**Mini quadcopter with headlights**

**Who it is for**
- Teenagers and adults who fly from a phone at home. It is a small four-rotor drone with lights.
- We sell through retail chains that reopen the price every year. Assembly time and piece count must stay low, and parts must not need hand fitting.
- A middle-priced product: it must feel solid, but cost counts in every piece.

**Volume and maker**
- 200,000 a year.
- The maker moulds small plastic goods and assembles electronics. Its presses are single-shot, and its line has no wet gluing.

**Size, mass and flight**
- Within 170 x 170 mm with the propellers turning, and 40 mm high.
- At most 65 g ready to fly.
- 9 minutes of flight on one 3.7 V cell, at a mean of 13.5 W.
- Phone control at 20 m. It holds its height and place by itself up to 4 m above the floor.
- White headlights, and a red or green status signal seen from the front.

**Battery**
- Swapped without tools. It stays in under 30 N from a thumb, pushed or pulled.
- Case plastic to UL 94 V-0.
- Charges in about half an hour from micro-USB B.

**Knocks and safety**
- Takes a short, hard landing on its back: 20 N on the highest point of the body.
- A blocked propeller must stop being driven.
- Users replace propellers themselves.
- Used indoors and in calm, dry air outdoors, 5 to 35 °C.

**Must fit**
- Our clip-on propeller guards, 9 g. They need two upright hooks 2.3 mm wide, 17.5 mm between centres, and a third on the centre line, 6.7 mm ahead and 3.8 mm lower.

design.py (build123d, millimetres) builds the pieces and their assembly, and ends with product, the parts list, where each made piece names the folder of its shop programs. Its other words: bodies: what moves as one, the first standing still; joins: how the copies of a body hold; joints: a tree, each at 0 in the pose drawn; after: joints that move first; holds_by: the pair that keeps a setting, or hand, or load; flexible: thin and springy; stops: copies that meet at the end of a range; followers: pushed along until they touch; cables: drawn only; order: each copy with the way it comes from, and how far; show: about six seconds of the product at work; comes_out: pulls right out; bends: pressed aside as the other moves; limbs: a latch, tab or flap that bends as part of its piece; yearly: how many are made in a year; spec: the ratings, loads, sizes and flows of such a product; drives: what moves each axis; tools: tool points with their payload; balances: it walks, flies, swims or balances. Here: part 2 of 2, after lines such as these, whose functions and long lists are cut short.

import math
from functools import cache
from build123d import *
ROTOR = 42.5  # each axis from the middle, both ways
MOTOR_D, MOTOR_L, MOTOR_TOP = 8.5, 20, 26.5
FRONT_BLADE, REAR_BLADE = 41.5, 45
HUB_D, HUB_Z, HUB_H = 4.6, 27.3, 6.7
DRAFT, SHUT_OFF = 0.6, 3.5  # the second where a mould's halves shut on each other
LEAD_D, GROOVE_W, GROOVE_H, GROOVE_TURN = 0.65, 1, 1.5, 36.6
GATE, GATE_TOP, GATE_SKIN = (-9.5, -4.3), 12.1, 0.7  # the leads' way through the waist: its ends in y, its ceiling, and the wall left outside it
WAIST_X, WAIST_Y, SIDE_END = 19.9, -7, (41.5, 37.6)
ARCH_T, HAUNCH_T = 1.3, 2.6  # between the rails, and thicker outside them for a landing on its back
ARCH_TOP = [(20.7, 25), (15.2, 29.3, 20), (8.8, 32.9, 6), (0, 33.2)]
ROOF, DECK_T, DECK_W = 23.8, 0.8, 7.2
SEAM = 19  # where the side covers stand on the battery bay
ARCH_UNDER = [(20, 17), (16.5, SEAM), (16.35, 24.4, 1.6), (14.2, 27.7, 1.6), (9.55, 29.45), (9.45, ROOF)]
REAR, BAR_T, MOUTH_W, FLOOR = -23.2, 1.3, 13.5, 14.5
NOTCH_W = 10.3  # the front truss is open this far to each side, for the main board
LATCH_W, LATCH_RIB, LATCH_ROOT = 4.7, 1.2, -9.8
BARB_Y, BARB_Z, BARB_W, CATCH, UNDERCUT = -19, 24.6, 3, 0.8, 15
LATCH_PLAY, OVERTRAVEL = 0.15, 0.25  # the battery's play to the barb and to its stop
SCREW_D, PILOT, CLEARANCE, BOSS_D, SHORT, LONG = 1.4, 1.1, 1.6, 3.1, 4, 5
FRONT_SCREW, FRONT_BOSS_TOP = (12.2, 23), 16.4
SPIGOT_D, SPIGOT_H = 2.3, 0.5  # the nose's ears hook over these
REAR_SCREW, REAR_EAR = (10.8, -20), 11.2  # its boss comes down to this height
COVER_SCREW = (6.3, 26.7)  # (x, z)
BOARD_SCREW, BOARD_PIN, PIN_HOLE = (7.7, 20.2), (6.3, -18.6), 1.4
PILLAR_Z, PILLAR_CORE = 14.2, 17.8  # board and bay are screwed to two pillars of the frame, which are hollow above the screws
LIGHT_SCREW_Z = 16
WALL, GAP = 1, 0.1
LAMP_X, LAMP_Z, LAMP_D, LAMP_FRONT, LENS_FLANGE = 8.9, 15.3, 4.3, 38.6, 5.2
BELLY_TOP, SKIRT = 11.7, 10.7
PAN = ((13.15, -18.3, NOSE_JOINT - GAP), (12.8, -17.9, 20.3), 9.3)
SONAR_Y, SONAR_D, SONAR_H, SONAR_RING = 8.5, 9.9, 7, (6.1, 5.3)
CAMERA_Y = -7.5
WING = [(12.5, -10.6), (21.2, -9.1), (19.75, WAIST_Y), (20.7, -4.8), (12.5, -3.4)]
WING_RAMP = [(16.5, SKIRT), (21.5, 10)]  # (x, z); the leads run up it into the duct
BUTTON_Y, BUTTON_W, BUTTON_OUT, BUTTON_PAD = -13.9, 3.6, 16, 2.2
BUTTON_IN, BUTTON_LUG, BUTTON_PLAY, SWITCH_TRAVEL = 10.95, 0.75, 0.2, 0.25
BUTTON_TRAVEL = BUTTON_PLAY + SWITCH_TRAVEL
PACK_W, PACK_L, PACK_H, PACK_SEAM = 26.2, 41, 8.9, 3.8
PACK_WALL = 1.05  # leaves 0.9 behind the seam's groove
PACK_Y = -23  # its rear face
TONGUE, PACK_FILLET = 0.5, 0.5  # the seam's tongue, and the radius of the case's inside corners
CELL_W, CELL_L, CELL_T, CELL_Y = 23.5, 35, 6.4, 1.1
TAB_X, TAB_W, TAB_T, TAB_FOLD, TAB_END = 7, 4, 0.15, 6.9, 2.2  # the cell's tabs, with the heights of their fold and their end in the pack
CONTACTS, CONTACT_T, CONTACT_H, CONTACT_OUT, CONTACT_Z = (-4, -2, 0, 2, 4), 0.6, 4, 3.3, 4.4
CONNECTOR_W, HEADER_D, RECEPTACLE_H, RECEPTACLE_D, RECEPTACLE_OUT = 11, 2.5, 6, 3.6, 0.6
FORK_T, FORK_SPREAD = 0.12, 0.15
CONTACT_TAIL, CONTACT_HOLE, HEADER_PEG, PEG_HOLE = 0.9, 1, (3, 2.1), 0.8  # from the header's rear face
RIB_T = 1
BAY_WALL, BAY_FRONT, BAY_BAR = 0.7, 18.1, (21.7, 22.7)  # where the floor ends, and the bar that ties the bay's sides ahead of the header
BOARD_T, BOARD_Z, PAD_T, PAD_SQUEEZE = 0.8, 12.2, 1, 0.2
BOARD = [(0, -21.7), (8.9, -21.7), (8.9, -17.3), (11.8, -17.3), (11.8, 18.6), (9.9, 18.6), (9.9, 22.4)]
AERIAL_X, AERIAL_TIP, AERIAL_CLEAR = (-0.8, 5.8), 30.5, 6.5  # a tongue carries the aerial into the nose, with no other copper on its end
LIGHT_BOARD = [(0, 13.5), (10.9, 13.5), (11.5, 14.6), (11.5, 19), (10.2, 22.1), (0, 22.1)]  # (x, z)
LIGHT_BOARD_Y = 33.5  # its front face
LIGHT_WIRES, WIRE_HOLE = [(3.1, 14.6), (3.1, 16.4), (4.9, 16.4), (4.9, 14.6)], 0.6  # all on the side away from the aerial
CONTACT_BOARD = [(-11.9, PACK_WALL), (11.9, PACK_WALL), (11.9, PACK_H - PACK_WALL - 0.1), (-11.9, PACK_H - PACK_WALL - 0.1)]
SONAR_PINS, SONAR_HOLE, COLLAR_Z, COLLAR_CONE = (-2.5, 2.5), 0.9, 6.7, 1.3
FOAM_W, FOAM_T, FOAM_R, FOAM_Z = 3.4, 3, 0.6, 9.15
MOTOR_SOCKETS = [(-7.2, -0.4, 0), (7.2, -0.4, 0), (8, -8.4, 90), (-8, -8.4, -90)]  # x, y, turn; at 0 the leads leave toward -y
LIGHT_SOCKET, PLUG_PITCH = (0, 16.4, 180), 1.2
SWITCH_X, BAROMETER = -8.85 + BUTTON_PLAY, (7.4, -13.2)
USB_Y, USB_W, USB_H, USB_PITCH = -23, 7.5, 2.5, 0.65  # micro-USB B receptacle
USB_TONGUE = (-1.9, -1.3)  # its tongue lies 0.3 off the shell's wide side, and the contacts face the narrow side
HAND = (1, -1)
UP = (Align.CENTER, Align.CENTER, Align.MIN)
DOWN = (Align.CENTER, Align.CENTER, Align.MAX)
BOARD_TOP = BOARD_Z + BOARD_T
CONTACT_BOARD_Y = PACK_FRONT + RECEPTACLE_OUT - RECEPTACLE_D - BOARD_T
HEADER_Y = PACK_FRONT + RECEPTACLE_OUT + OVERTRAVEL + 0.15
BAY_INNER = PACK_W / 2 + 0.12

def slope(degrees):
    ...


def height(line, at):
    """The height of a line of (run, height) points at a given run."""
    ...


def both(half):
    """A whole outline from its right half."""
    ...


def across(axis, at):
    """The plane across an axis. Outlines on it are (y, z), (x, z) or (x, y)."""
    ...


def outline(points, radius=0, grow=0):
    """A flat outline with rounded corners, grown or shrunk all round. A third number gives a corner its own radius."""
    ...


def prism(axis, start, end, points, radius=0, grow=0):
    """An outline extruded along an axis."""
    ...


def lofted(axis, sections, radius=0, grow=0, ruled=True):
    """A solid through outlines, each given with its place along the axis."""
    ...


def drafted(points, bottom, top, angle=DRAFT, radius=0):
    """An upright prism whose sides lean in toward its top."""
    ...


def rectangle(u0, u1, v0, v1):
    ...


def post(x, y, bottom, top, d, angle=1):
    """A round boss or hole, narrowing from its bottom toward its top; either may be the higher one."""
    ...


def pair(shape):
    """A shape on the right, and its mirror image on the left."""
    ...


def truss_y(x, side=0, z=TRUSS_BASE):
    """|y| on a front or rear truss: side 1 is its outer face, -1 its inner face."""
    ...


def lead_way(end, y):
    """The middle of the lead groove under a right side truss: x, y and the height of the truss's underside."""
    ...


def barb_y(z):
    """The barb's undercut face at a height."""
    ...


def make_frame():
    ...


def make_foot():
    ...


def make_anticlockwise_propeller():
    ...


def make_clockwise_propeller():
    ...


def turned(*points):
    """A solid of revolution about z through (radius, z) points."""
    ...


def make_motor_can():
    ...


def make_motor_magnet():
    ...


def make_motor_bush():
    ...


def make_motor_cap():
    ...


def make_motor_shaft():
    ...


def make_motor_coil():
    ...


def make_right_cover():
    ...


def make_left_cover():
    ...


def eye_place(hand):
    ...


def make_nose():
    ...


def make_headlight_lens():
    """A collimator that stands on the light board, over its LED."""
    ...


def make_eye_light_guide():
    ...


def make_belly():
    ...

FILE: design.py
def make_power_button():
    """A slider whose pad comes down to the belly's underside. Its lug lies between the bay's wall and the board's edge, and keeps it in place before the belly is on."""
    z0, z1, lug = PAN[2] + WALL + GAP, BOARD_Z - 0.25, 0.05 - BAY_INNER
    y0, y1 = BUTTON_Y - BUTTON_W / 2, BUTTON_Y + BUTTON_W / 2
    with BuildPart() as button:
        add(prism("z", z0, z1, rectangle(-BUTTON_OUT, -BUTTON_IN, y0, y1), 0.5))
        add(prism("z", PAN[2], z0, rectangle(-BUTTON_OUT, BUTTON_PAD - BUTTON_OUT, y0, y1), 0.5))
        fillet(button.faces().sort_by(Axis.Z)[0].edges(), 0.3)
        add(prism("y", y0, y1, [(lug, z1), (lug, BOARD_TOP - 0.2), (lug + 0.2, BOARD_TOP), (lug + BUTTON_LUG, BOARD_TOP), (lug + BUTTON_LUG, z1)]))
        add(prism("z", z1, BOARD_Z - GAP, rectangle(-BUTTON_IN - 0.8, -BUTTON_IN - 0.1, y0 + 0.5, y1 - 0.5), 0.2))  # slides under the board
        for edge, way in ((y0, 1), (y1, -1)):  # lead-ins for the belly's notch
            add(prism("x", BUTTON_PAD - BUTTON_OUT + 0.1, 0, [(edge - way * 0.1, z0 + 0.4), (edge + way * 0.4, z0 - 0.1), (edge - way * 0.1, z0 - 0.1)]), mode=Mode.SUBTRACT)
    return button.part


# Battery bay

def duct_roof(wall=0):
    """All that lies under the duct's roof, or with wall under its ceiling."""
    return prism("y", -15, 0, [(10, 5), (25, 5), (25, 14.2 - wall), (ARCH_UNDER[1][0], SEAM - wall), (10, SEAM - wall)])


def wing_duct(wall=0):
    """The hollow wing that leads the motor wires from the waist into the body."""
    (x0, y0), (x1, y1), _, (x2, y2), (x3, y3) = WING
    plan = [(x0, y0 + wall), (x1 + 3 * wall, y1 + wall), *([] if wall else [WING[2]]), (x2 + 3 * wall, y2 - wall), (x3, y3 - wall)]
    return drafted(plan, SKIRT - wall, SEAM) & duct_roof(wall)


@cache
def make_battery_bay():
    inner, outer, under_z = BAY_INNER, PACK_W / 2 + 0.15 + BAY_WALL, FLOOR - BAY_WALL
    front = lambda x: truss_y(x, -1, 11) - 0.15
    x, y = BOARD_SCREW
    with BuildPart() as half:
        add(drafted([(inner, -21.3), (outer + 0.1, -21.6), (outer + 0.1, front(outer)), (inner, front(inner))], SKIRT, SEAM))
        slot = CONNECTOR_W / 2 + 0.5  # the header rises through here
        add(prism("z", under_z, FLOOR, [(0, -20.4), (8.9, -20.4), (8.9, -17.8), (outer - 0.2, -17.8), (outer - 0.2, BAY_FRONT), (slot, BAY_FRONT), (slot, 14), (0, 14)]))
        add(prism("z", under_z - 1, FLOOR + 1, [(-2, -15.3), (6, -15.3), (11, -12.6), (11, 15.6), (-2, 15.6)], 1), mode=Mode.SUBTRACT)
        add(prism("z", PILLAR_Z - BAY_WALL, PILLAR_Z, [(slot, BAY_FRONT - 1), (NOTCH_W - 0.3, BAY_FRONT - 1), (NOTCH_W - 0.3, BAY_BAR[1]), (0, BAY_BAR[1]), (0, BAY_BAR[0]), (slot, BAY_BAR[0])]))
        add(post(x, y, PILLAR_Z - 0.1, BOARD_TOP, BOSS_D - 0.1))
        add(post(x, y, BOARD_Z, FLOOR, CLEARANCE + 0.05, 0.3), mode=Mode.SUBTRACT)
        for sx, sy, _ in MOTOR_SOCKETS[1:3]:  # ribs back the board where the motors' plugs are pressed in
            add(drafted(rectangle(sx - 0.6, inner + 0.3, sy - 0.6, sy + 0.6), FLOOR, BOARD_TOP + 0.05, 1, 0.3))
        add(post(*BOARD_PIN, under_z + 0.1, BOARD_Z - 0.5, 1.3))
        add(wing_duct() & prism("z", 0, 30, rectangle(outer - 0.2, 30, -20, 10)))
        add(wing_duct(BAY_WALL) & prism("z", 0, 30, rectangle(outer - 0.1, 30, -20, 10)), mode=Mode.SUBTRACT)
        add(prism("x", 12.5, outer + 0.1, rectangle(WING[0][1] + 1, WING[-1][1] - 1, 5, BOARD_TOP)), mode=Mode.SUBTRACT)
    with BuildPart() as bay:
        add(pair(half.part))
        add(prism("x", -16, -12, rectangle(BUTTON_Y - BUTTON_W / 2 - GAP, BUTTON_Y + BUTTON_W / 2 + GAP, 5, BOARD_Z - 0.15)), mode=Mode.SUBTRACT)
    return bay.part


# Battery pack; its rear face lies on y = 0 and its underside on z = 0

def pack_plan(inset=0):
    return rectangle(-PACK_W / 2 + inset, PACK_W / 2 - inset, inset, PACK_L - inset)


def contact_window(extra=0):
    """The receptacle's window, whose edges lean out toward the seam."""
    w, h = CONNECTOR_W / 2 + GAP, RECEPTACLE_H / 2 + GAP
    low, high = CONTACT_Z - h, CONTACT_Z + h
    edge = [(w, low), (w + (high - PACK_SEAM) * slope(SHUT_OFF), PACK_SEAM), (w, high)]
    return prism("y", PACK_L - PACK_WALL - PACK_FILLET, PACK_L + 1, both(edge), 0, extra)


def board_ribs(z):
    """The ribs behind and ahead of the contact board, from the floor or roof at z to the seam, where they lead it in."""
    rear, front, way = CONTACT_BOARD_Y - PACK_Y - 0.07, CONTACT_BOARD_Y - PACK_Y + BOARD_T + 0.07, math.copysign(1, PACK_SEAM - z)
    end = PACK_SEAM - way * 0.2
    side = lambda face, back, out: [(back, z - way * 0.1), (face, z - way * 0.1), (face + out * 0.03, end - way * 0.3), (face + out * 0.25, end), (back - out * 0.03, end)]
    return [*pair(prism("x", TAB_X + TAB_W / 2 + 0.6, PACK_W / 2 - 0.5, side(rear, rear - RIB_T, -1))), *pair(prism("x", TAB_X, TAB_X + RIB_T, side(front, PACK_L - 0.6, 1)))]


def pack_half(z):
    """One half of the case from the seam to z. The seam is a fine V groove."""
    way = math.copysign(1, z - PACK_SEAM)
    lean = abs(z - PACK_SEAM) * slope(DRAFT)
    rows = [(PACK_SEAM, 0.12), (PACK_SEAM + way * 0.15, 0), (z - way * 0.5, lean), (z - way * 0.15, lean + 0.15), (z, lean + 0.5)]
    return Solid.make_loft([(across("z", at) * outline(pack_plan(), 1.15 - inset, -inset)).outer_wire() for at, inset in rows], True)


def pack_room(z):
    """The room in one half of the case, from the seam to its floor or roof at z, with all its corners rounded."""
    with BuildPart() as room:
        with BuildSketch(across("z", PACK_SEAM)):
            add(outline(pack_plan(PACK_WALL), PACK_FILLET + GAP))
        extrude(amount=abs(z - PACK_SEAM), dir=(0, 0, z - PACK_SEAM), taper=DRAFT)
        fillet(room.edges().filter_by_position(Axis.Z, z - GAP, z + GAP), PACK_FILLET)
    return room.part


def pack_tongue(extra=0):
    """The inner edge of the tray's rim stands up into the lid; its ridge melts in the ultrasonic weld, and is drawn as welded."""
    with BuildPart() as tongue:
        add(prism("z", PACK_SEAM - 0.1, PACK_SEAM + TONGUE, pack_plan(0.6 - extra), 0.55))
        add(prism("z", 0, PACK_H, pack_plan(PACK_WALL + 4 * extra), PACK_FILLET + GAP), mode=Mode.SUBTRACT)
    return tongue.part


def make_battery_tray():
    with BuildPart() as tray:
        add(pack_half(0))
        add(pack_room(PACK_WALL), mode=Mode.SUBTRACT)
        add([*board_ribs(PACK_WALL), pack_tongue()])
        add(contact_window(), mode=Mode.SUBTRACT)
    return tray.part


def make_battery_lid():
    top, foot = BARB_Z + CATCH, BARB_Z - 0.2
    catch = lambda z: barb_y(z) - PACK_Y + LATCH_PLAY
    hook = [(catch(foot), FLOOR + PACK_H - 0.2), (catch(foot), foot), (catch(top), top), (catch(top) + 1, top), (catch(top) + 4.8, FLOOR + PACK_H - 0.2)]
    with BuildPart() as lid:
        add(pack_half(PACK_H))
        add(lofted("y", [(0.08, both([(0, PACK_H - 0.7), (5.9, PACK_H - 0.7), (4, PACK_H + 1.6), (0, PACK_H + 1.6)])), (1.7, both([(0, PACK_H - 0.7), (5.9, PACK_H - 0.7), (4, PACK_H + 1.6), (0, PACK_H + 1.6)]))]))  # finger grip
        add(prism("x", -BARB_W, BARB_W, [(y, z - FLOOR) for y, z in hook]))  # undercut catch for the latch
        add([pack_room(PACK_H - PACK_WALL), pack_tongue(0.05)], mode=Mode.SUBTRACT)
        add([rib - pack_tongue(0.05) for rib in board_ribs(PACK_H - PACK_WALL)])
        add(contact_window(), mode=Mode.SUBTRACT)
    return lid.part


def make_cell():
    with BuildPart() as cell:
        Box(CELL_W, CELL_L, CELL_T, align=(Align.CENTER, Align.MIN, Align.MIN))
        fillet(cell.edges().filter_by(Axis.Y), 1.9)
        chamfer(cell.faces().sort_by(Axis.Y)[0].edges(), 0.4)
    return cell.part


def make_cell_tab():
    """Leaves the cell's end at y = 0. It is soldered to the contact board while that lies flat and clear of the pouch, and is then folded up with it."""
    middle, board = PACK_WALL + CELL_T / 2, CONTACT_BOARD_Y - PACK_Y - CELL_Y - CELL_L - TAB_T / 2
    with BuildPart() as tab:
        with BuildSketch(Plane.YZ):
            with BuildLine():
                FilletPolyline((0, middle), (0.3, middle), (0.3, TAB_FOLD), (board, TAB_FOLD), (board, TAB_END), radius=0.25)
            trace(line_width=TAB_T)
        extrude(amount=TAB_W / 2, both=True)
    return tab.part


def make_screw(length):
    with BuildPart() as screw:
        add(turned((0, -length), (0.15, -length), (SCREW_D / 2, 1.12 - length), (SCREW_D / 2, 0), (1.35, 0), (1.35, 0.67), (0.95, 1.16), (0, 1.16)))
        with Locations((0, 0, 1.16)):
            for turn in (0, 90):
                Box(1.4, 0.35, 0.6, rotation=(0, 0, turn), align=DOWN, mode=Mode.SUBTRACT)
    return screw.part


# Boards and what is soldered to them. Parts under the main board hang from z = 0

def make_main_board():
    with BuildPart() as board:
        with BuildSketch():
            left, right = AERIAL_X
            tongue = [(right, BOARD[-1][1]), (right, AERIAL_TIP), (left, AERIAL_TIP), (left, BOARD[-1][1])]
            add(outline([*BOARD, *tongue, *both(BOARD)[len(BOARD):]], 0.6))
            for (x, y), d in ((BOARD_SCREW, CLEARANCE), (BOARD_PIN, PIN_HOLE), ((HEADER_PEG[0], HEADER_Y + HEADER_PEG[1]), PEG_HOLE)):
                with Locations((x, y), (-x, y)):
                    Circle(d / 2, mode=Mode.SUBTRACT)
            with Locations(*((x, HEADER_Y + CONTACT_TAIL) for x in CONTACTS)):
                Circle(CONTACT_HOLE / 2, mode=Mode.SUBTRACT)
            with Locations(*((0, SONAR_Y + v) for v in SONAR_PINS)):
                Circle(SONAR_HOLE / 2, mode=Mode.SUBTRACT)
        extrude(amount=BOARD_T)
    return board.part


def make_light_board():
    """Its parts' side faces forward; its y is the height."""
    with BuildPart() as board:
        with BuildSketch():
            add(outline(both(LIGHT_BOARD), 0.6))
            with Locations((0, LIGHT_SCREW_Z)):
                Circle(CLEARANCE / 2, mode=Mode.SUBTRACT)
            with Locations(*LIGHT_WIRES):
                Circle(WIRE_HOLE / 2, mode=Mode.SUBTRACT)
        extrude(amount=BOARD_T)
    return board.part


def make_contact_board():
    """The receptacle's side faces forward; its y is the height in the pack."""
    with BuildPart() as board:
        with BuildSketch():
            add(outline(CONTACT_BOARD, 0.6))
        extrude(amount=BOARD_T)
    return board.part


def make_battery_contact():
    """A blade of the header, whose rear face lies on y = 0 and whose underside on z = 0. Its tail goes through the board."""
    low, half = FLOOR + CONTACT_Z - CONTACT_H / 2 - BOARD_TOP, CONTACT_T / 2
    high, tip, tail = low + CONTACT_H, -CONTACT_OUT, -BOARD_T - 0.4
    with BuildPart() as blade:
        add(prism("x", -half, half, [(tip, low), (0.2, low), (0.2, 0), (CONTACT_TAIL - half, 0), (CONTACT_TAIL - half, tail), (CONTACT_TAIL + half, tail), (CONTACT_TAIL + half, 0),
                                     (HEADER_D - 0.9, 0), (HEADER_D - 0.9, high), (tip, high)]))
        chamfer(blade.faces().sort_by(Axis.Y)[0].edges(), 0.22)
    return blade.part


def make_battery_header():
    x, y = HEADER_PEG
    with BuildPart() as header:
        add(prism("z", 0, FLOOR + CONTACT_Z + CONTACT_H / 2 + 0.6 - BOARD_TOP, rectangle(-CONNECTOR_W / 2, CONNECTOR_W / 2, 0, HEADER_D), 0.3))
        add(pair(post(x, y, 0, -BOARD_T, PEG_HOLE - 0.05, 3)))
        with Locations(*((at, 0) for at in CONTACTS)):
            add(make_battery_contact(), mode=Mode.SUBTRACT)
    return header.part


def make_battery_receptacle():
    """Stands on the contact board at z = 0, with a slot for each blade."""
    with BuildPart() as receptacle:
        Box(CONNECTOR_W, RECEPTACLE_H, RECEPTACLE_D, align=UP)
        with Locations(*((x, 0) for x in CONTACTS)):
            Box(1.5, CONTACT_H + 1, RECEPTACLE_D, align=UP, mode=Mode.SUBTRACT)
    return receptacle.part


def make_receptacle_fork():
    """Its two springs press with 1.7 N on both faces of a blade, 1.9 behind the blade's tip, and not along it; drawn free."""
    grip, t = CONTACT_T / 2 - FORK_SPREAD, FORK_T
    inside = [(0.75 - t, t), (0.75 - t, 0.6), (grip, 2.6), (0.4, RECEPTACLE_D - 0.4)]
    with BuildPart() as fork:
        add(prism("y", -CONTACT_H / 2 + 0.3, CONTACT_H / 2 - 0.3, both([(0, 0), (0.75, 0), *((x + t, z) for x, z in inside[1:]), *inside[::-1], (0, t)])))
    return fork.part


def make_sonar():
    with BuildPart() as sonar:
        Cylinder(SONAR_D / 2, SONAR_H, align=DOWN)
        fillet(sonar.edges().sort_by(Axis.Z)[0], 0.4)
        with BuildSketch(Plane.XY.offset(-SONAR_H)):  # the mesh
            with Locations(*(p for p in HexLocations(0.45, 11, 11).local_locations if p.position.length < SONAR_D / 2 - 1.4)):
                Rectangle(0.55, 0.55, rotation=45)
        extrude(amount=0.3, mode=Mode.SUBTRACT)
        with Locations(*((0, v, 0) for v in SONAR_PINS)):
            Cylinder(0.35, BOARD_T + 0.4, align=UP)
    return sonar.part


def make_sonar_collar():
    """Closes the gap round the transducer and damps its can: it stands on the board, and the belly squeezes its cone by 20%; drawn free."""
    r = SONAR_D / 2 - 0.11
    return turned((r, 0), (r + 0.85, 0), (r + 1.5, COLLAR_CONE), (r + 0.75, COLLAR_CONE + 0.9), (r + 0.65, BOARD_Z - COLLAR_Z), (r, BOARD_Z - COLLAR_Z))


def make_camera():
    with BuildPart() as camera:
        Box(5, 5, 2.6, align=DOWN)
        Cylinder(2.2, 4.2, align=DOWN)
        with Locations((0, 0, -4.2)):
            Cone(1.1, 0.5, 0.4, align=UP, mode=Mode.SUBTRACT)
    return camera.part


def make_usb_socket():
    """Micro-USB B receptacle, mouth 6.9 x 1.9 on y = 0."""
    shell = both([(0, 0), (USB_W / 2 - 1, 0), (USB_W / 2, -1), (USB_W / 2, -USB_H), (0, -USB_H)])
    with BuildPart() as socket:
        add(prism("y", 0, 5, shell, 0.7))
        add(prism("y", 0, 3.6, shell, 0.4, -0.3), mode=Mode.SUBTRACT)
    return socket.part


def make_usb_contact():
    top = USB_TONGUE[1]
    with BuildPart() as contact:
        add(prism("x", -0.15, 0.15, [(0.6, top), (3.3, top), (3.3, top - 0.15), (0.75, top - 0.15), (0.75, top - 0.4), (0.6, top - 0.4)]))
    return contact.part


def make_usb_tongue():
    with BuildPart() as tongue:
        add([prism("y", 0.6, 3.4, rectangle(-2.5, 2.5, *USB_TONGUE)), prism("y", 3.3, 3.6, rectangle(-2.7, 2.7, -USB_H + 0.3, -0.6))])
        with GridLocations(USB_PITCH, 0, 5, 1):
            add(make_usb_contact(), mode=Mode.SUBTRACT)
    return tongue.part


def make_switch():
    with BuildPart() as switch:
        Box(2.9, 3.5, 1.35, align=DOWN)
        add(prism("x", -1.5, -0.6, rectangle(-0.9, 0.9, -1.15, -0.25)), mode=Mode.SUBTRACT)
    return switch.part


def make_switch_plunger():
    with BuildPart() as plunger:
        add(prism("x", -2.1, -0.6 - SWITCH_TRAVEL, rectangle(-0.85, 0.85, -1.1, -0.3)))
    return plunger.part


def plug_body(pins, grip=0):
    """A low wire-to-board plug; its one-sided key sets its polarity."""
    w = pins * PLUG_PITCH / 2 + 0.3
    return prism("z", -1.55, -0.25, [(-w, -2.2), (w, -2.2), (w, 0.3), (w - 0.4, 0.3), (w - 0.4, 1.3), (-w, 1.3)], 0, grip)


def make_plug(pins):
    with BuildPart() as plug:
        add(plug_body(pins, 0.02))
    return plug.part


def make_socket(pins):
    w = pins * PLUG_PITCH / 2 + 0.9
    with BuildPart() as socket:
        add(prism("z", -1.4, 0, rectangle(-w, w, -2.5, 2)))
        add(plug_body(pins), mode=Mode.SUBTRACT)
        add(prism("y", -3, -2, rectangle(0.8 - w, w - 0.8, -2, -0.55)), mode=Mode.SUBTRACT)  # the leads pass here
    return socket.part


def make_board_pad():
    """Holds the board's rear end down on the belly's post; drawn free."""
    return turned((0.68, 0), (1.2, 0), (1.5, PAD_T / 2), (1.2, PAD_T), (0.68, PAD_T))


def make_barometer_foam():
    """Keeps the propellers' wind from the barometer, which squeezes it by 30%; drawn free."""
    with BuildPart() as foam:
        add(prism("z", 0, FOAM_T, rectangle(-FOAM_W / 2, FOAM_W / 2, -FOAM_W / 2, FOAM_W / 2), FOAM_R))
    return foam.part


# Leads

def motor_lead(x, y, socket, plus):
    """One lead of a motor: out through the socket's slit, along the groove and through the wing to its plug.
    The plus lead, red or white, lies on top and ends on pin 1 of every plug."""
    hand, end = math.copysign(1, x), math.copysign(1, y)
    lift, z = 1.1 if plus else 0.4, BOARD_Z - 0.9

    def in_groove(at):
        (x0, y0, z0), (x1, y1, z1) = lead_way(end, at), lead_way(end, at - end)
        return (x0, y0, z0 + lift), (x1 - x0, y1 - y0, z1 - z0)

    aside = 0.5 if plus else -0.5
    way = [((ROTOR + aside, end * (ROTOR + 1.9 - lift), MOTOR_TOP - MOTOR_L + 0.4), (0, 0, -1)), ((ROTOR, end * (ROTOR - 0.6 - lift), 3.7 + 1.1 * lift), (0, -end, 0)),
           in_groove(end * (GROOVE_TURN - 0.6)), in_groove(end * 31), in_groove(end * 26), in_groove(WAIST_Y + end * 14), in_groove(GATE[end > 0])]
    sx, sy = abs(socket[0]), socket[1]
    pin, lane = hand * PLUG_PITCH / 2 * (1 if plus else -1), WAIST_Y + end * 0.9
    way.append(((20, lane, height(WING_RAMP, 20) + lift + 0.1), (-1, 0, 0.2)))
    if end > 0:
        way += [((16, lane + 0.4 + pin * 0.4, z + lift - 0.5), (-1, 0, 0)), ((sx + 3.4, lane + 0.7 + pin * 0.6, z), (-1, 0, 0)), ((sx + pin, sy - 2.2, z), (0, 1, 0))]
    else:
        way += [((16, lane - 0.3 + pin * 0.4, z + lift - 0.5), (-1, 0, 0)), ((sx + 2.2, sy + pin, z), (-1, 0, 0))]
    return [["frame", [hand * px, py, pz], [hand * dx, dy, dz]] for (px, py, pz), (dx, dy, dz) in way]


def light_lead(k):
    """Keeps to the left of the nose, away from the aerial."""
    x, z = LIGHT_WIRES[k]
    pin = (1.5 - k) * PLUG_PITCH
    way = [((pin, LIGHT_SOCKET[1] + 2.2, BOARD_Z - 0.9), (0, 1, 0)), ((-3 - 0.7 * k, 25.5, BOARD_Z - 0.6), (-0.2, 1, 0.4)), ((-x, LIGHT_BOARD_Y - BOARD_T, z), (0, 1, 0))]
    return [["frame", list(at), list(heading)] for at, heading in way]


# hand: 1 turns anticlockwise from above
ROTORS = [("front left", -ROTOR, ROTOR, -1, FRONT_BLADE), ("front right", ROTOR, ROTOR, 1, -FRONT_BLADE), ("rear right", ROTOR, -ROTOR, -1, REAR_BLADE), ("rear left", -ROTOR, -ROTOR, 1, -REAR_BLADE)]
PROPELLERS = ["Clockwise propeller-1", "Anticlockwise propeller-1", "Clockwise propeller-2", "Anticlockwise propeller-2"]

if __name__ == "__main__":
    can, magnet, bush, cap, shaft, coil = make_motor_can(), make_motor_magnet(), make_motor_bush(), make_motor_cap(), make_motor_shaft(), make_motor_coil()
    clockwise, anticlockwise, foot = make_clockwise_propeller(), make_anticlockwise_propeller(), make_foot()
    lens, guide, contact, pad = make_headlight_lens(), make_eye_light_guide(), make_battery_contact(), make_board_pad()
    fork, tab, usb_contact = make_receptacle_fork(), make_cell_tab(), make_usb_contact()
    socket, plug, short_screw, long_screw = make_socket(2), make_plug(2), make_screw(SHORT), make_screw(LONG)
    motors = [Location((x, y, MOTOR_TOP)) for _, x, y, *_ in ROTORS]
    on_board = lambda x, y, turn=0: Location((x, y, BOARD_Z), (0, 0, turn))
    upright = lambda y, z=0: Location(Plane((0, y, z), x_dir=(-1, 0, 0), z_dir=(0, 1, 0)))
    header, receptacle = Location((0, HEADER_Y, BOARD_TOP)), upright(CONTACT_BOARD_Y + BOARD_T, FLOOR + CONTACT_Z)
    pack, upward, forward = Location((0, PACK_Y, FLOOR)), (180, 0, 0), (90, 0, 0)
    assembly = Compound(children=[
        Location() * make_frame(),  # Frame-1
        *[Location((x, y, 0)) * foot for _, x, y, *_ in ROTORS],  # Foot
        *[place * can for place in motors],  # Motor can
        *[place * magnet for place in motors],  # Motor magnet
        *[place * Pos(0, 0, z) * bush for place in motors for z in (0.5, -12)],  # Motor bush
        *[place * cap for place in motors],  # Motor brush cap
        *[place * shaft for place in motors],  # Motor shaft
        *[place * coil for place in motors],  # Motor coil
        *[Location((x, y, HUB_Z), (0, 0, turn)) * clockwise for _, x, y, hand, turn in ROTORS if hand < 0],  # Clockwise propeller
        *[Location((x, y, HUB_Z), (0, 0, turn)) * anticlockwise for _, x, y, hand, turn in ROTORS if hand > 0],  # Anticlockwise propeller
        Location() * make_right_cover(),  # Right cover-1
        Location() * make_left_cover(),  # Left cover-1
        Location() * make_battery_bay(),  # Battery bay-1
        on_board(0, 0) * make_main_board(),  # Main board-1
        *[Location((hand * BOARD_PIN[0], BOARD_PIN[1], BOARD_TOP - PAD_SQUEEZE / 2)) * pad for hand in HAND],  # Board pad
        header * make_battery_header(),  # Battery header-1
        *[header * Pos(x, 0) * contact for x in CONTACTS],  # Battery contact
        on_board(0, SONAR_Y) * make_sonar(),  # Ultrasonic transducer-1
        Location((0, SONAR_Y, COLLAR_Z)) * make_sonar_collar(),  # Transducer collar-1
        on_board(0, CAMERA_Y) * make_camera(),  # Camera-1
        on_board(0, USB_Y) * make_usb_socket(),  # USB socket-1
        on_board(0, USB_Y) * make_usb_tongue(),  # USB tongue-1
        *[on_board(k * USB_PITCH, USB_Y) * usb_contact for k in range(-2, 3)],  # USB contact
        on_board(SWITCH_X, BUTTON_Y) * make_switch(),  # Power switch-1
        on_board(SWITCH_X, BUTTON_Y) * make_switch_plunger(),  # Switch plunger-1
        *[on_board(*place) * socket for place in MOTOR_SOCKETS],  # Motor lead socket
        *[on_board(*place) * plug for place in MOTOR_SOCKETS],  # Motor lead plug
        on_board(*LIGHT_SOCKET) * make_socket(4),  # Light lead socket-1
        on_board(*LIGHT_SOCKET) * make_plug(4),  # Light lead plug-1
        Location() * make_nose(),  # Nose-1
        upright(LIGHT_BOARD_Y - BOARD_T) * make_light_board(),  # Light board-1
        *[Location((hand * LAMP_X, LIGHT_BOARD_Y, LAMP_Z), (-90, 0, 0)) * lens for hand in HAND],  # Headlight lens
        *[eye_place(hand) * guide for hand in HAND],  # Eye light guide
        Location() * make_belly(),  # Belly-1
        Location() * make_power_button(),  # Power button-1
        Location((*BAROMETER, FOAM_Z)) * make_barometer_foam(),  # Barometer foam-1
        pack * make_battery_tray(),  # Battery tray-1
        pack * make_battery_lid(),  # Battery lid-1
        pack * Pos(0, CELL_Y, PACK_WALL) * make_cell(),  # Cell-1
        *[pack * Pos(hand * TAB_X, CELL_Y + CELL_L) * tab for hand in HAND],  # Cell tab
        upright(CONTACT_BOARD_Y, FLOOR) * make_contact_board(),  # Contact board-1
        receptacle * make_battery_receptacle(),  # Battery receptacle-1
        *[receptacle * Pos(-x, 0) * fork for x in CONTACTS],  # Receptacle fork
        *[Location((hand * COVER_SCREW[0], WAIST_Y - ARCH_T / 2 + 0.1, COVER_SCREW[1]), forward) * short_screw for hand in HAND],  # Short screw
        Location((0, LIGHT_BOARD_Y - BOARD_T, LIGHT_SCREW_Z), forward) * short_screw,  # Short screw-3
        *[Location((hand * REAR_SCREW[0], REAR_SCREW[1], REAR_EAR - WALL), upward) * short_screw for hand in HAND],  # Short screw
        *[Location((hand * FRONT_SCREW[0], FRONT_SCREW[1], SKIRT), upward) * long_screw for hand in HAND],  # Long screw
        *[Location((hand * BOARD_SCREW[0], BOARD_SCREW[1], BOARD_Z), upward) * long_screw for hand in HAND],  # Long screw
    ])

BLACK, RED, YELLOW = "#1d1d1f plastic", "#d2161e plastic", "#fcca1e plastic"
MOTOR = "coreless motor 8.5 x 20, shaft 1, 3.7 V, 46000 rpm, 2.2 A"  # two of each hand, told by their leads' colours, under one name
USB = "micro-USB B receptacle, surface mount, 3 A"
CELL = "lithium polymer pouch cell 642335, 3.7 V, 550 mAh, 20 C discharge, 3 C charge, with protection circuit and solder tabs"
HEADER = "blade battery header, 5 ways, 2.0 pitch, 5 A a way, right angle, with pegs"
RECEPTACLE = "blade battery receptacle, 5 ways, 2.0 pitch, 5 A a way, surface mount"
SWITCH = "tactile switch 3.5 x 2.9 x 1.35, side push, surface mount, 1.6 N"
ABOVE, BELOW, AHEAD, BEHIND = [0, 0, 1], [0, 0, -1], [0, 1, 0], [0, -1, 0]
LATCH_LIFT = 8
copies = lambda name, *numbers: [f"{name}-{n}" for n in numbers]
moulded = lambda folder, material, finish: {"folder": folder, "material": material, "finish": finish}
bought = lambda name, material, finish, grams: {"bought": name, "material": material, "finish": finish, "grams": grams}
motor_copies = lambda n: [f"Motor {part}-{n}" for part in ("can", "magnet", "brush cap", "shaft", "coil")] + copies("Motor bush", 2 * n - 1, 2 * n)
FOUR, FIVE = (1, 2, 3, 4), (1, 2, 3, 4, 5)
CELL_COPIES, RECEPTACLE_COPIES = ["Cell-1", *copies("Cell tab", 1, 2)], ["Battery receptacle-1", *copies("Receptacle fork", *FIVE)]

product = {
    "name": "Mini quadcopter with headlights",
    "yearly": 200000,
    "pieces": {
        "Frame": moulded("frame", "PA6", BLACK),
        "Foot": moulded("foot", "TPE", "#2a2a2c rubber"),
        "Clockwise propeller": moulded("clockwise_propeller", "PP", YELLOW),
        "Anticlockwise propeller": moulded("anticlockwise_propeller", "PP", YELLOW),
        "Right cover": moulded("right_cover", "ABS", RED),
        "Left cover": moulded("left_cover", "ABS", RED),
        "Nose": moulded("nose", "ABS", RED),
        "Belly": moulded("belly", "ABS", RED),
        "Power button": moulded("power_button", "ABS", RED),
        "Headlight lens": moulded("headlight_lens", "PC", "clear"),
        "Eye light guide": moulded("eye_light_guide", "PC", "clear"),
        "Battery bay": moulded("battery_bay", "PA6", BLACK),
        "Battery tray": moulded("battery_tray", "PC-ABS V0", BLACK),
        "Battery lid": moulded("battery_lid", "PC-ABS V0", BLACK),
        "Board pad": moulded("board_pad", "silicone", "grey rubber"),
        "Transducer collar": moulded("transducer_collar", "silicone", "grey rubber"),
        "Barometer foam": {"folder": "barometer_foam", "material": "foam", "finish": "dark grey foam"},
        "Main board": {"folder": "main_board", "material": "FR4", "finish": "black"},
        "Light board": {"folder": "light_board", "material": "FR4", "finish": "black"},

        "Contact board": {"folder": "contact_board", "material": "FR4", "finish": "green"},
        "Motor can": bought(MOTOR, "steel, nickel plated", "chrome", 1.9),
        "Motor magnet": bought(MOTOR, "neodymium magnet", "nickel", 2),
        "Motor bush": bought(MOTOR, "sintered bronze", "bronze", 0.03),
        "Motor brush cap": bought(MOTOR, "PA6", "white plastic", 0.12),
        "Motor shaft": bought(MOTOR, "stainless steel", "steel", 0.17),
        "Motor coil": bought(MOTOR, "copper", "copper", 0.75),
        "Cell": bought(CELL, "cell in aluminium foil", "aluminium", 11),
        "Cell tab": bought(CELL, "copper, nickel plated", "nickel", 0.04),
        "Battery header": bought(HEADER, "LCP", "black plastic", 0.28),
        "Battery contact": bought(HEADER, "brass, gold over nickel", "gold", 0.12),
        "Battery receptacle": bought(RECEPTACLE, "LCP", "black plastic", 0.16),
        "Receptacle fork": {**bought(RECEPTACLE, "phosphor bronze, gold over nickel", "gold", 0.03), "flexible": True},
        "Ultrasonic transducer": bought("ultrasonic transducer 10 x 7, 40 kHz, open type with mesh", "aluminium", "aluminium", 0.6),
        "Camera": bought("camera module 640 x 480, 60 frames a second, reflowable, 3 V", "plastic and glass", "black plastic", 0.15),
        "USB socket": bought(USB, "stainless steel", "steel", 0.15),
        "USB tongue": bought(USB, "LCP", "black plastic", 0.03),
        "USB contact": bought(USB, "phosphor bronze, gold over nickel", "gold", 0.001),
        "Power switch": bought(SWITCH, "LCP", "steel", 0.03),
        "Switch plunger": bought(SWITCH, "LCP", "black plastic", 0.01),
        "Motor lead socket": bought("wire-to-board socket, 2 pins, 1.2 pitch, 3 A (Pico-EZmate 78171)", "LCP", "black plastic", 0.03),
        "Motor lead plug": bought("keyed wire-to-board plug, 2 pins, 1.2 pitch, 3 A (Pico-EZmate 78172)", "PA6", "white plastic", 0.03),
        "Light lead socket": bought("wire-to-board socket, 4 pins, 1.2 pitch, 2 A (Pico-EZmate 78171)", "LCP", "black plastic", 0.05),
        "Light lead plug": bought("keyed wire-to-board plug, 4 pins, 1.2 pitch, 2 A (Pico-EZmate 78172)", "PA6", "white plastic", 0.05),
        "Short screw": {"bought": f"TAPPING {SCREW_D}x{SHORT}", "finish": "blackened steel"},
        "Long screw": {"bought": f"TAPPING {SCREW_D}x{LONG}", "finish": "zinc steel"},
    },
    "bodies": {
        "frame": ["Frame-1"],
        **{f"{name} rotor": [f"Motor shaft-{n}", f"Motor coil-{n}", propeller] for n, (name, *_), propeller in zip(FOUR, ROTORS, PROPELLERS)},
        "battery": ["Battery tray-1", "Battery lid-1", "Contact board-1", *CELL_COPIES, *RECEPTACLE_COPIES],
        "button": ["Power button-1"],
        "plunger": ["Switch plunger-1"],
    },
    "joins": [
        *([f"Motor can-{n}", "Frame-1", "press"] for n in FOUR),
        *([f"Foot-{n}", "Frame-1", "snap"] for n in FOUR),
        *([propeller, f"Motor shaft-{n}", "press"] for n, propeller in zip(FOUR, PROPELLERS)),
        *([part, "Main board-1", "solder"] for part in [*copies("Battery contact", *FIVE), *copies("Motor lead socket", *FOUR), "Light lead socket-1", "Ultrasonic transducer-1", "Camera-1", "USB socket-1", "Power switch-1"]),
        *([part, "Contact board-1", "solder"] for part in [*copies("Cell tab", 1, 2), *copies("Receptacle fork", *FIVE)]),
        # The plugs hold by their makers' friction locks
        *([f"Motor lead plug-{n}", f"Motor lead socket-{n}", "press"] for n in FOUR),
        ["Light lead plug-1", "Light lead socket-1", "press"],
        ["Transducer collar-1", "Ultrasonic transducer-1", "press"],
        ["Barometer foam-1", "Belly-1", "glue"],  # self-adhesive
        ["Cell-1", "Battery tray-1", "glue"],  # double-sided tape
        ["Battery lid-1", "Battery tray-1", "weld"],
    ],
    "joints": [
        *({"name": name, "type": "hinge", "on": "frame", "moves": f"{name} rotor", "at": [x, y, MOTOR_TOP], "axis": [0, 0, hand]} for name, x, y, hand, _ in ROTORS),
        {"name": "battery", "type": "slide", "on": "frame", "moves": "battery", "at": [0, PACK_Y, FLOOR + PACK_H / 2], "axis": BEHIND, "range": [-OVERTRAVEL, PACK_L + 4], "comes_out": True,
         "after": {"latch": LATCH_LIFT}, "holds_by": ["Frame-1", "Battery lid-1"]},
        {"name": "power", "type": "slide", "on": "frame", "moves": "button", "at": [-BUTTON_OUT, BUTTON_Y, BOARD_Z - 1], "axis": [1, 0, 0], "range": [0, BUTTON_TRAVEL], "holds_by": "hand"},  # the switch pushes it back, and it floats in its play
        {"name": "switch", "type": "slide", "on": "frame", "moves": "plunger", "at": [SWITCH_X, BUTTON_Y, BOARD_Z - 0.7], "axis": [1, 0, 0], "range": [0, SWITCH_TRAVEL], "holds_by": ["Switch plunger-1", "Power switch-1"]},
    ],
    "bends": [[f"Receptacle fork-{n}", f"Battery contact-{n}"] for n in FIVE],
    "followers": [{"joint": "switch", "between": ["Switch plunger-1", "Power button-1"], "toward": -1}],
    "limbs": [{"name": "latch", "of": "Frame-1", "box": [[-LATCH_W - 0.1, -22.5, ROOF + 0.2], [LATCH_W + 0.1, LATCH_ROOT, 30]], "at": [0, LATCH_ROOT, 27], "axis": [-1, 0, 0], "range": [0, LATCH_LIFT]}],
    "stops": [{"joint": "battery", "at": -OVERTRAVEL, "between": ["Battery lid-1", "Frame-1"]},
              {"joint": "power", "at": 0, "between": ["Power button-1", "Battery bay-1"]},
              {"joint": "power", "at": BUTTON_TRAVEL, "between": ["Power button-1", "Switch plunger-1"]},
              {"joint": "switch", "at": SWITCH_TRAVEL, "between": ["Switch plunger-1", "Power switch-1"]}],
    # Each motor gives 0.77 mN m an ampere. At 2.2 A and 3.2 V that is 1.6 mN m, 21,500 rpm and 27 g of lift: twice the weight from all four.
    # Hover takes 15,500 rpm and 1.15 A a motor, about 3 A from the cell: 9 minutes. Stalled, a motor gives 3.8 mN m at 5 A: the processor reads
    # that on the motor's own shunt within one pulse, and cuts it. It ramps each start, so that no motor takes over 3 A for longer than a pulse.
    "drives": [{"joint": name, "by": [f"Motor can-{n}", f"Motor shaft-{n}"], "rated": 0.0016, "peak": 0.0038, "speed": 129000} for n, (name, *_) in zip(FOUR, ROTORS)],
    "tools": [{"on": "Frame-1", "at": [0, WAIST_Y + 2, 32], "payload_kg": 0.009}],  # no payload is rated; the guards' 9 g stand at the accessory clip
    "balances": True,
    # Rails: VBAT 3.7 V, 9 A at most, from the cell through its tabs, the contact board and two 5 A blades a pole (the middle blade is the thermistor's);
    # Motors: front left Q1 and J2, front right Q2 and J3, rear right Q3 and J4, rear left Q4 and J5 (5 A switches, 10 milliohm shunts, 3 A plugs),
    # each by two 28 AWG leads. Plus is on pin 1 of every plug, and the two hands of motor lie on the two diagonals.
    # U10 to U13 amplify the shunts' volts 50 times: 0.5 V an ampere, so a stall's 5 A lie within the converter's 3 V.
    # Lights: Q5 (headlights), Q6 and Q7 (eyes), through J7 and four leads to the light board. Transducer LS1 (driver Q8, amplifier U8), camera J8,
    # gyroscope U6, barometer U7 and the power switch SW1 are soldered to the main board; SW1 only wakes U4, with 50 microamperes.
    # There is no brake, encoder or stop button: gate resistors hold the motors off unless driven.
    "cables": [
        *({"d": LEAD_D, "finish": f"{colour} rubber", "through": motor_lead(x, y, socket, plus)}
          for (_, x, y, hand, _), socket in zip(ROTORS, MOTOR_SOCKETS) for plus, colour in zip((True, False), ("red", "blue") if hand < 0 else ("white", "black"))),
        *({"d": 0.6, "finish": f"{colour} rubber", "through": light_lead(k)} for k, colour in enumerate(("red", "white", "yellow", "green"))),
    ],
    "order": [
        {"put": ["Frame-1"]},
        *({"put": motor_copies(n), "from": ABOVE, "travel": 15} for n in FOUR),
        {"put": copies("Foot", *FOUR), "from": BELOW, "travel": 6},
        {"put": ["Right cover-1", "Left cover-1"], "from": BELOW, "travel": 30},
        {"put": copies("Short screw", 1, 2), "from": BEHIND, "travel": 25},
        {"group": "main board", "steps": [
            {"put": ["Main board-1"]},
            {"put": ["USB socket-1", "USB tongue-1", *copies("USB contact", *FIVE)], "from": BELOW, "travel": 6},
            {"put": ["Power switch-1", "Switch plunger-1"], "from": BELOW, "travel": 6},
            {"put": ["Camera-1", "Light lead socket-1", *copies("Motor lead socket", *FOUR)], "from": BELOW, "travel": 8},
            {"put": ["Battery header-1", *copies("Battery contact", *FIVE)], "from": ABOVE, "travel": 6},
            {"put": ["Ultrasonic transducer-1"], "from": BELOW, "travel": 8},
            {"put": ["Transducer collar-1"], "from": BELOW, "travel": 8}]},
        # From here to the belly's screws the frame lies on its back in a nest, whose dummy battery backs the bay. Each piece is laid in, and lies located by its own weight
        {"put": ["Battery bay-1"], "from": BELOW, "travel": 28},
        {"put": copies("Board pad", 1, 2), "from": BELOW, "travel": 6},
        {"put": ["@main board"], "from": BELOW, "travel": 28},
        {"put": copies("Long screw", 3, 4), "from": BELOW, "travel": 12},
        {"group": "nose", "steps": [
            {"put": ["Nose-1"]},
            {"put": [*copies("Headlight lens", 1, 2), *copies("Eye light guide", 1, 2)], "from": BEHIND, "travel": 30},
            {"put": ["Light board-1"], "from": BEHIND, "travel": 25},
            {"put": ["Short screw-3"], "from": BEHIND, "travel": 25}]},
        {"put": ["@nose"], "path": [[0, 0, -SPIGOT_H - GAP], [0, 40, 0]]},
        {"put": [*copies("Motor lead plug", *FOUR), "Light lead plug-1"], "from": BELOW, "travel": 12},  # they came in on the motors' and the nose's leads
        {"put": ["Power button-1"], "from": BELOW, "travel": 8},
        {"group": "belly", "steps": [
            {"put": ["Belly-1"]},
            {"put": ["Barometer foam-1"], "from": ABOVE, "travel": 8}]},
        {"put": ["@belly"], "from": BELOW, "travel": 15},
        {"put": [*copies("Short screw", 4, 5), *copies("Long screw", 1, 2)], "from": BELOW, "travel": 14},
        {"put": PROPELLERS, "from": ABOVE, "travel": 10},
        {"group": "cell", "steps": [
            {"put": ["Contact board-1"]},
            {"put": RECEPTACLE_COPIES, "from": AHEAD, "travel": 6},
            {"put": CELL_COPIES, "from": BEHIND, "travel": 10}]},
        {"group": "battery", "steps": [
            {"put": ["Battery tray-1"]},
            {"put": ["@cell"], "from": ABOVE, "travel": 10},
            {"put": ["Battery lid-1"], "from": ABOVE, "travel": 10}]},
        {"put": ["@battery"], "from": BEHIND, "travel": 70},
    ],
    "show": [
        {"move": {"power": BUTTON_TRAVEL}, "seconds": 0.3},
        {"move": {"power": 0}, "seconds": 0.3},
        {"light": True, "seconds": 0.4},
        {"move": {name: 360 for name, *_ in ROTORS}, "seconds": 1.2},
        {"move": {name: 1800 for name, *_ in ROTORS}, "seconds": 2, "steady": True},  # hover
        {"move": {name: 2880 - 360 * hand for name, _, _, hand, _ in ROTORS}, "seconds": 1.8, "steady": True},  # yaw: one diagonal runs faster
    ],
    # The size is that with the blades as they stand; over the turning rotors it is 151 x 151. Loads: a short, hard landing on its back, and a thumb on the battery
    "spec": {"size": [137, 131, 34], "grams": 54, "volts": 3.7, "watts": 13.5, "run_hours": 0.15,
             "loads": [{"on": "Frame-1", "newtons": 20, "way": BELOW, "at": [0, WAIST_Y, ARCH_TOP[-1][1]]}, {"joint": "battery", "newtons": 30}]},
}
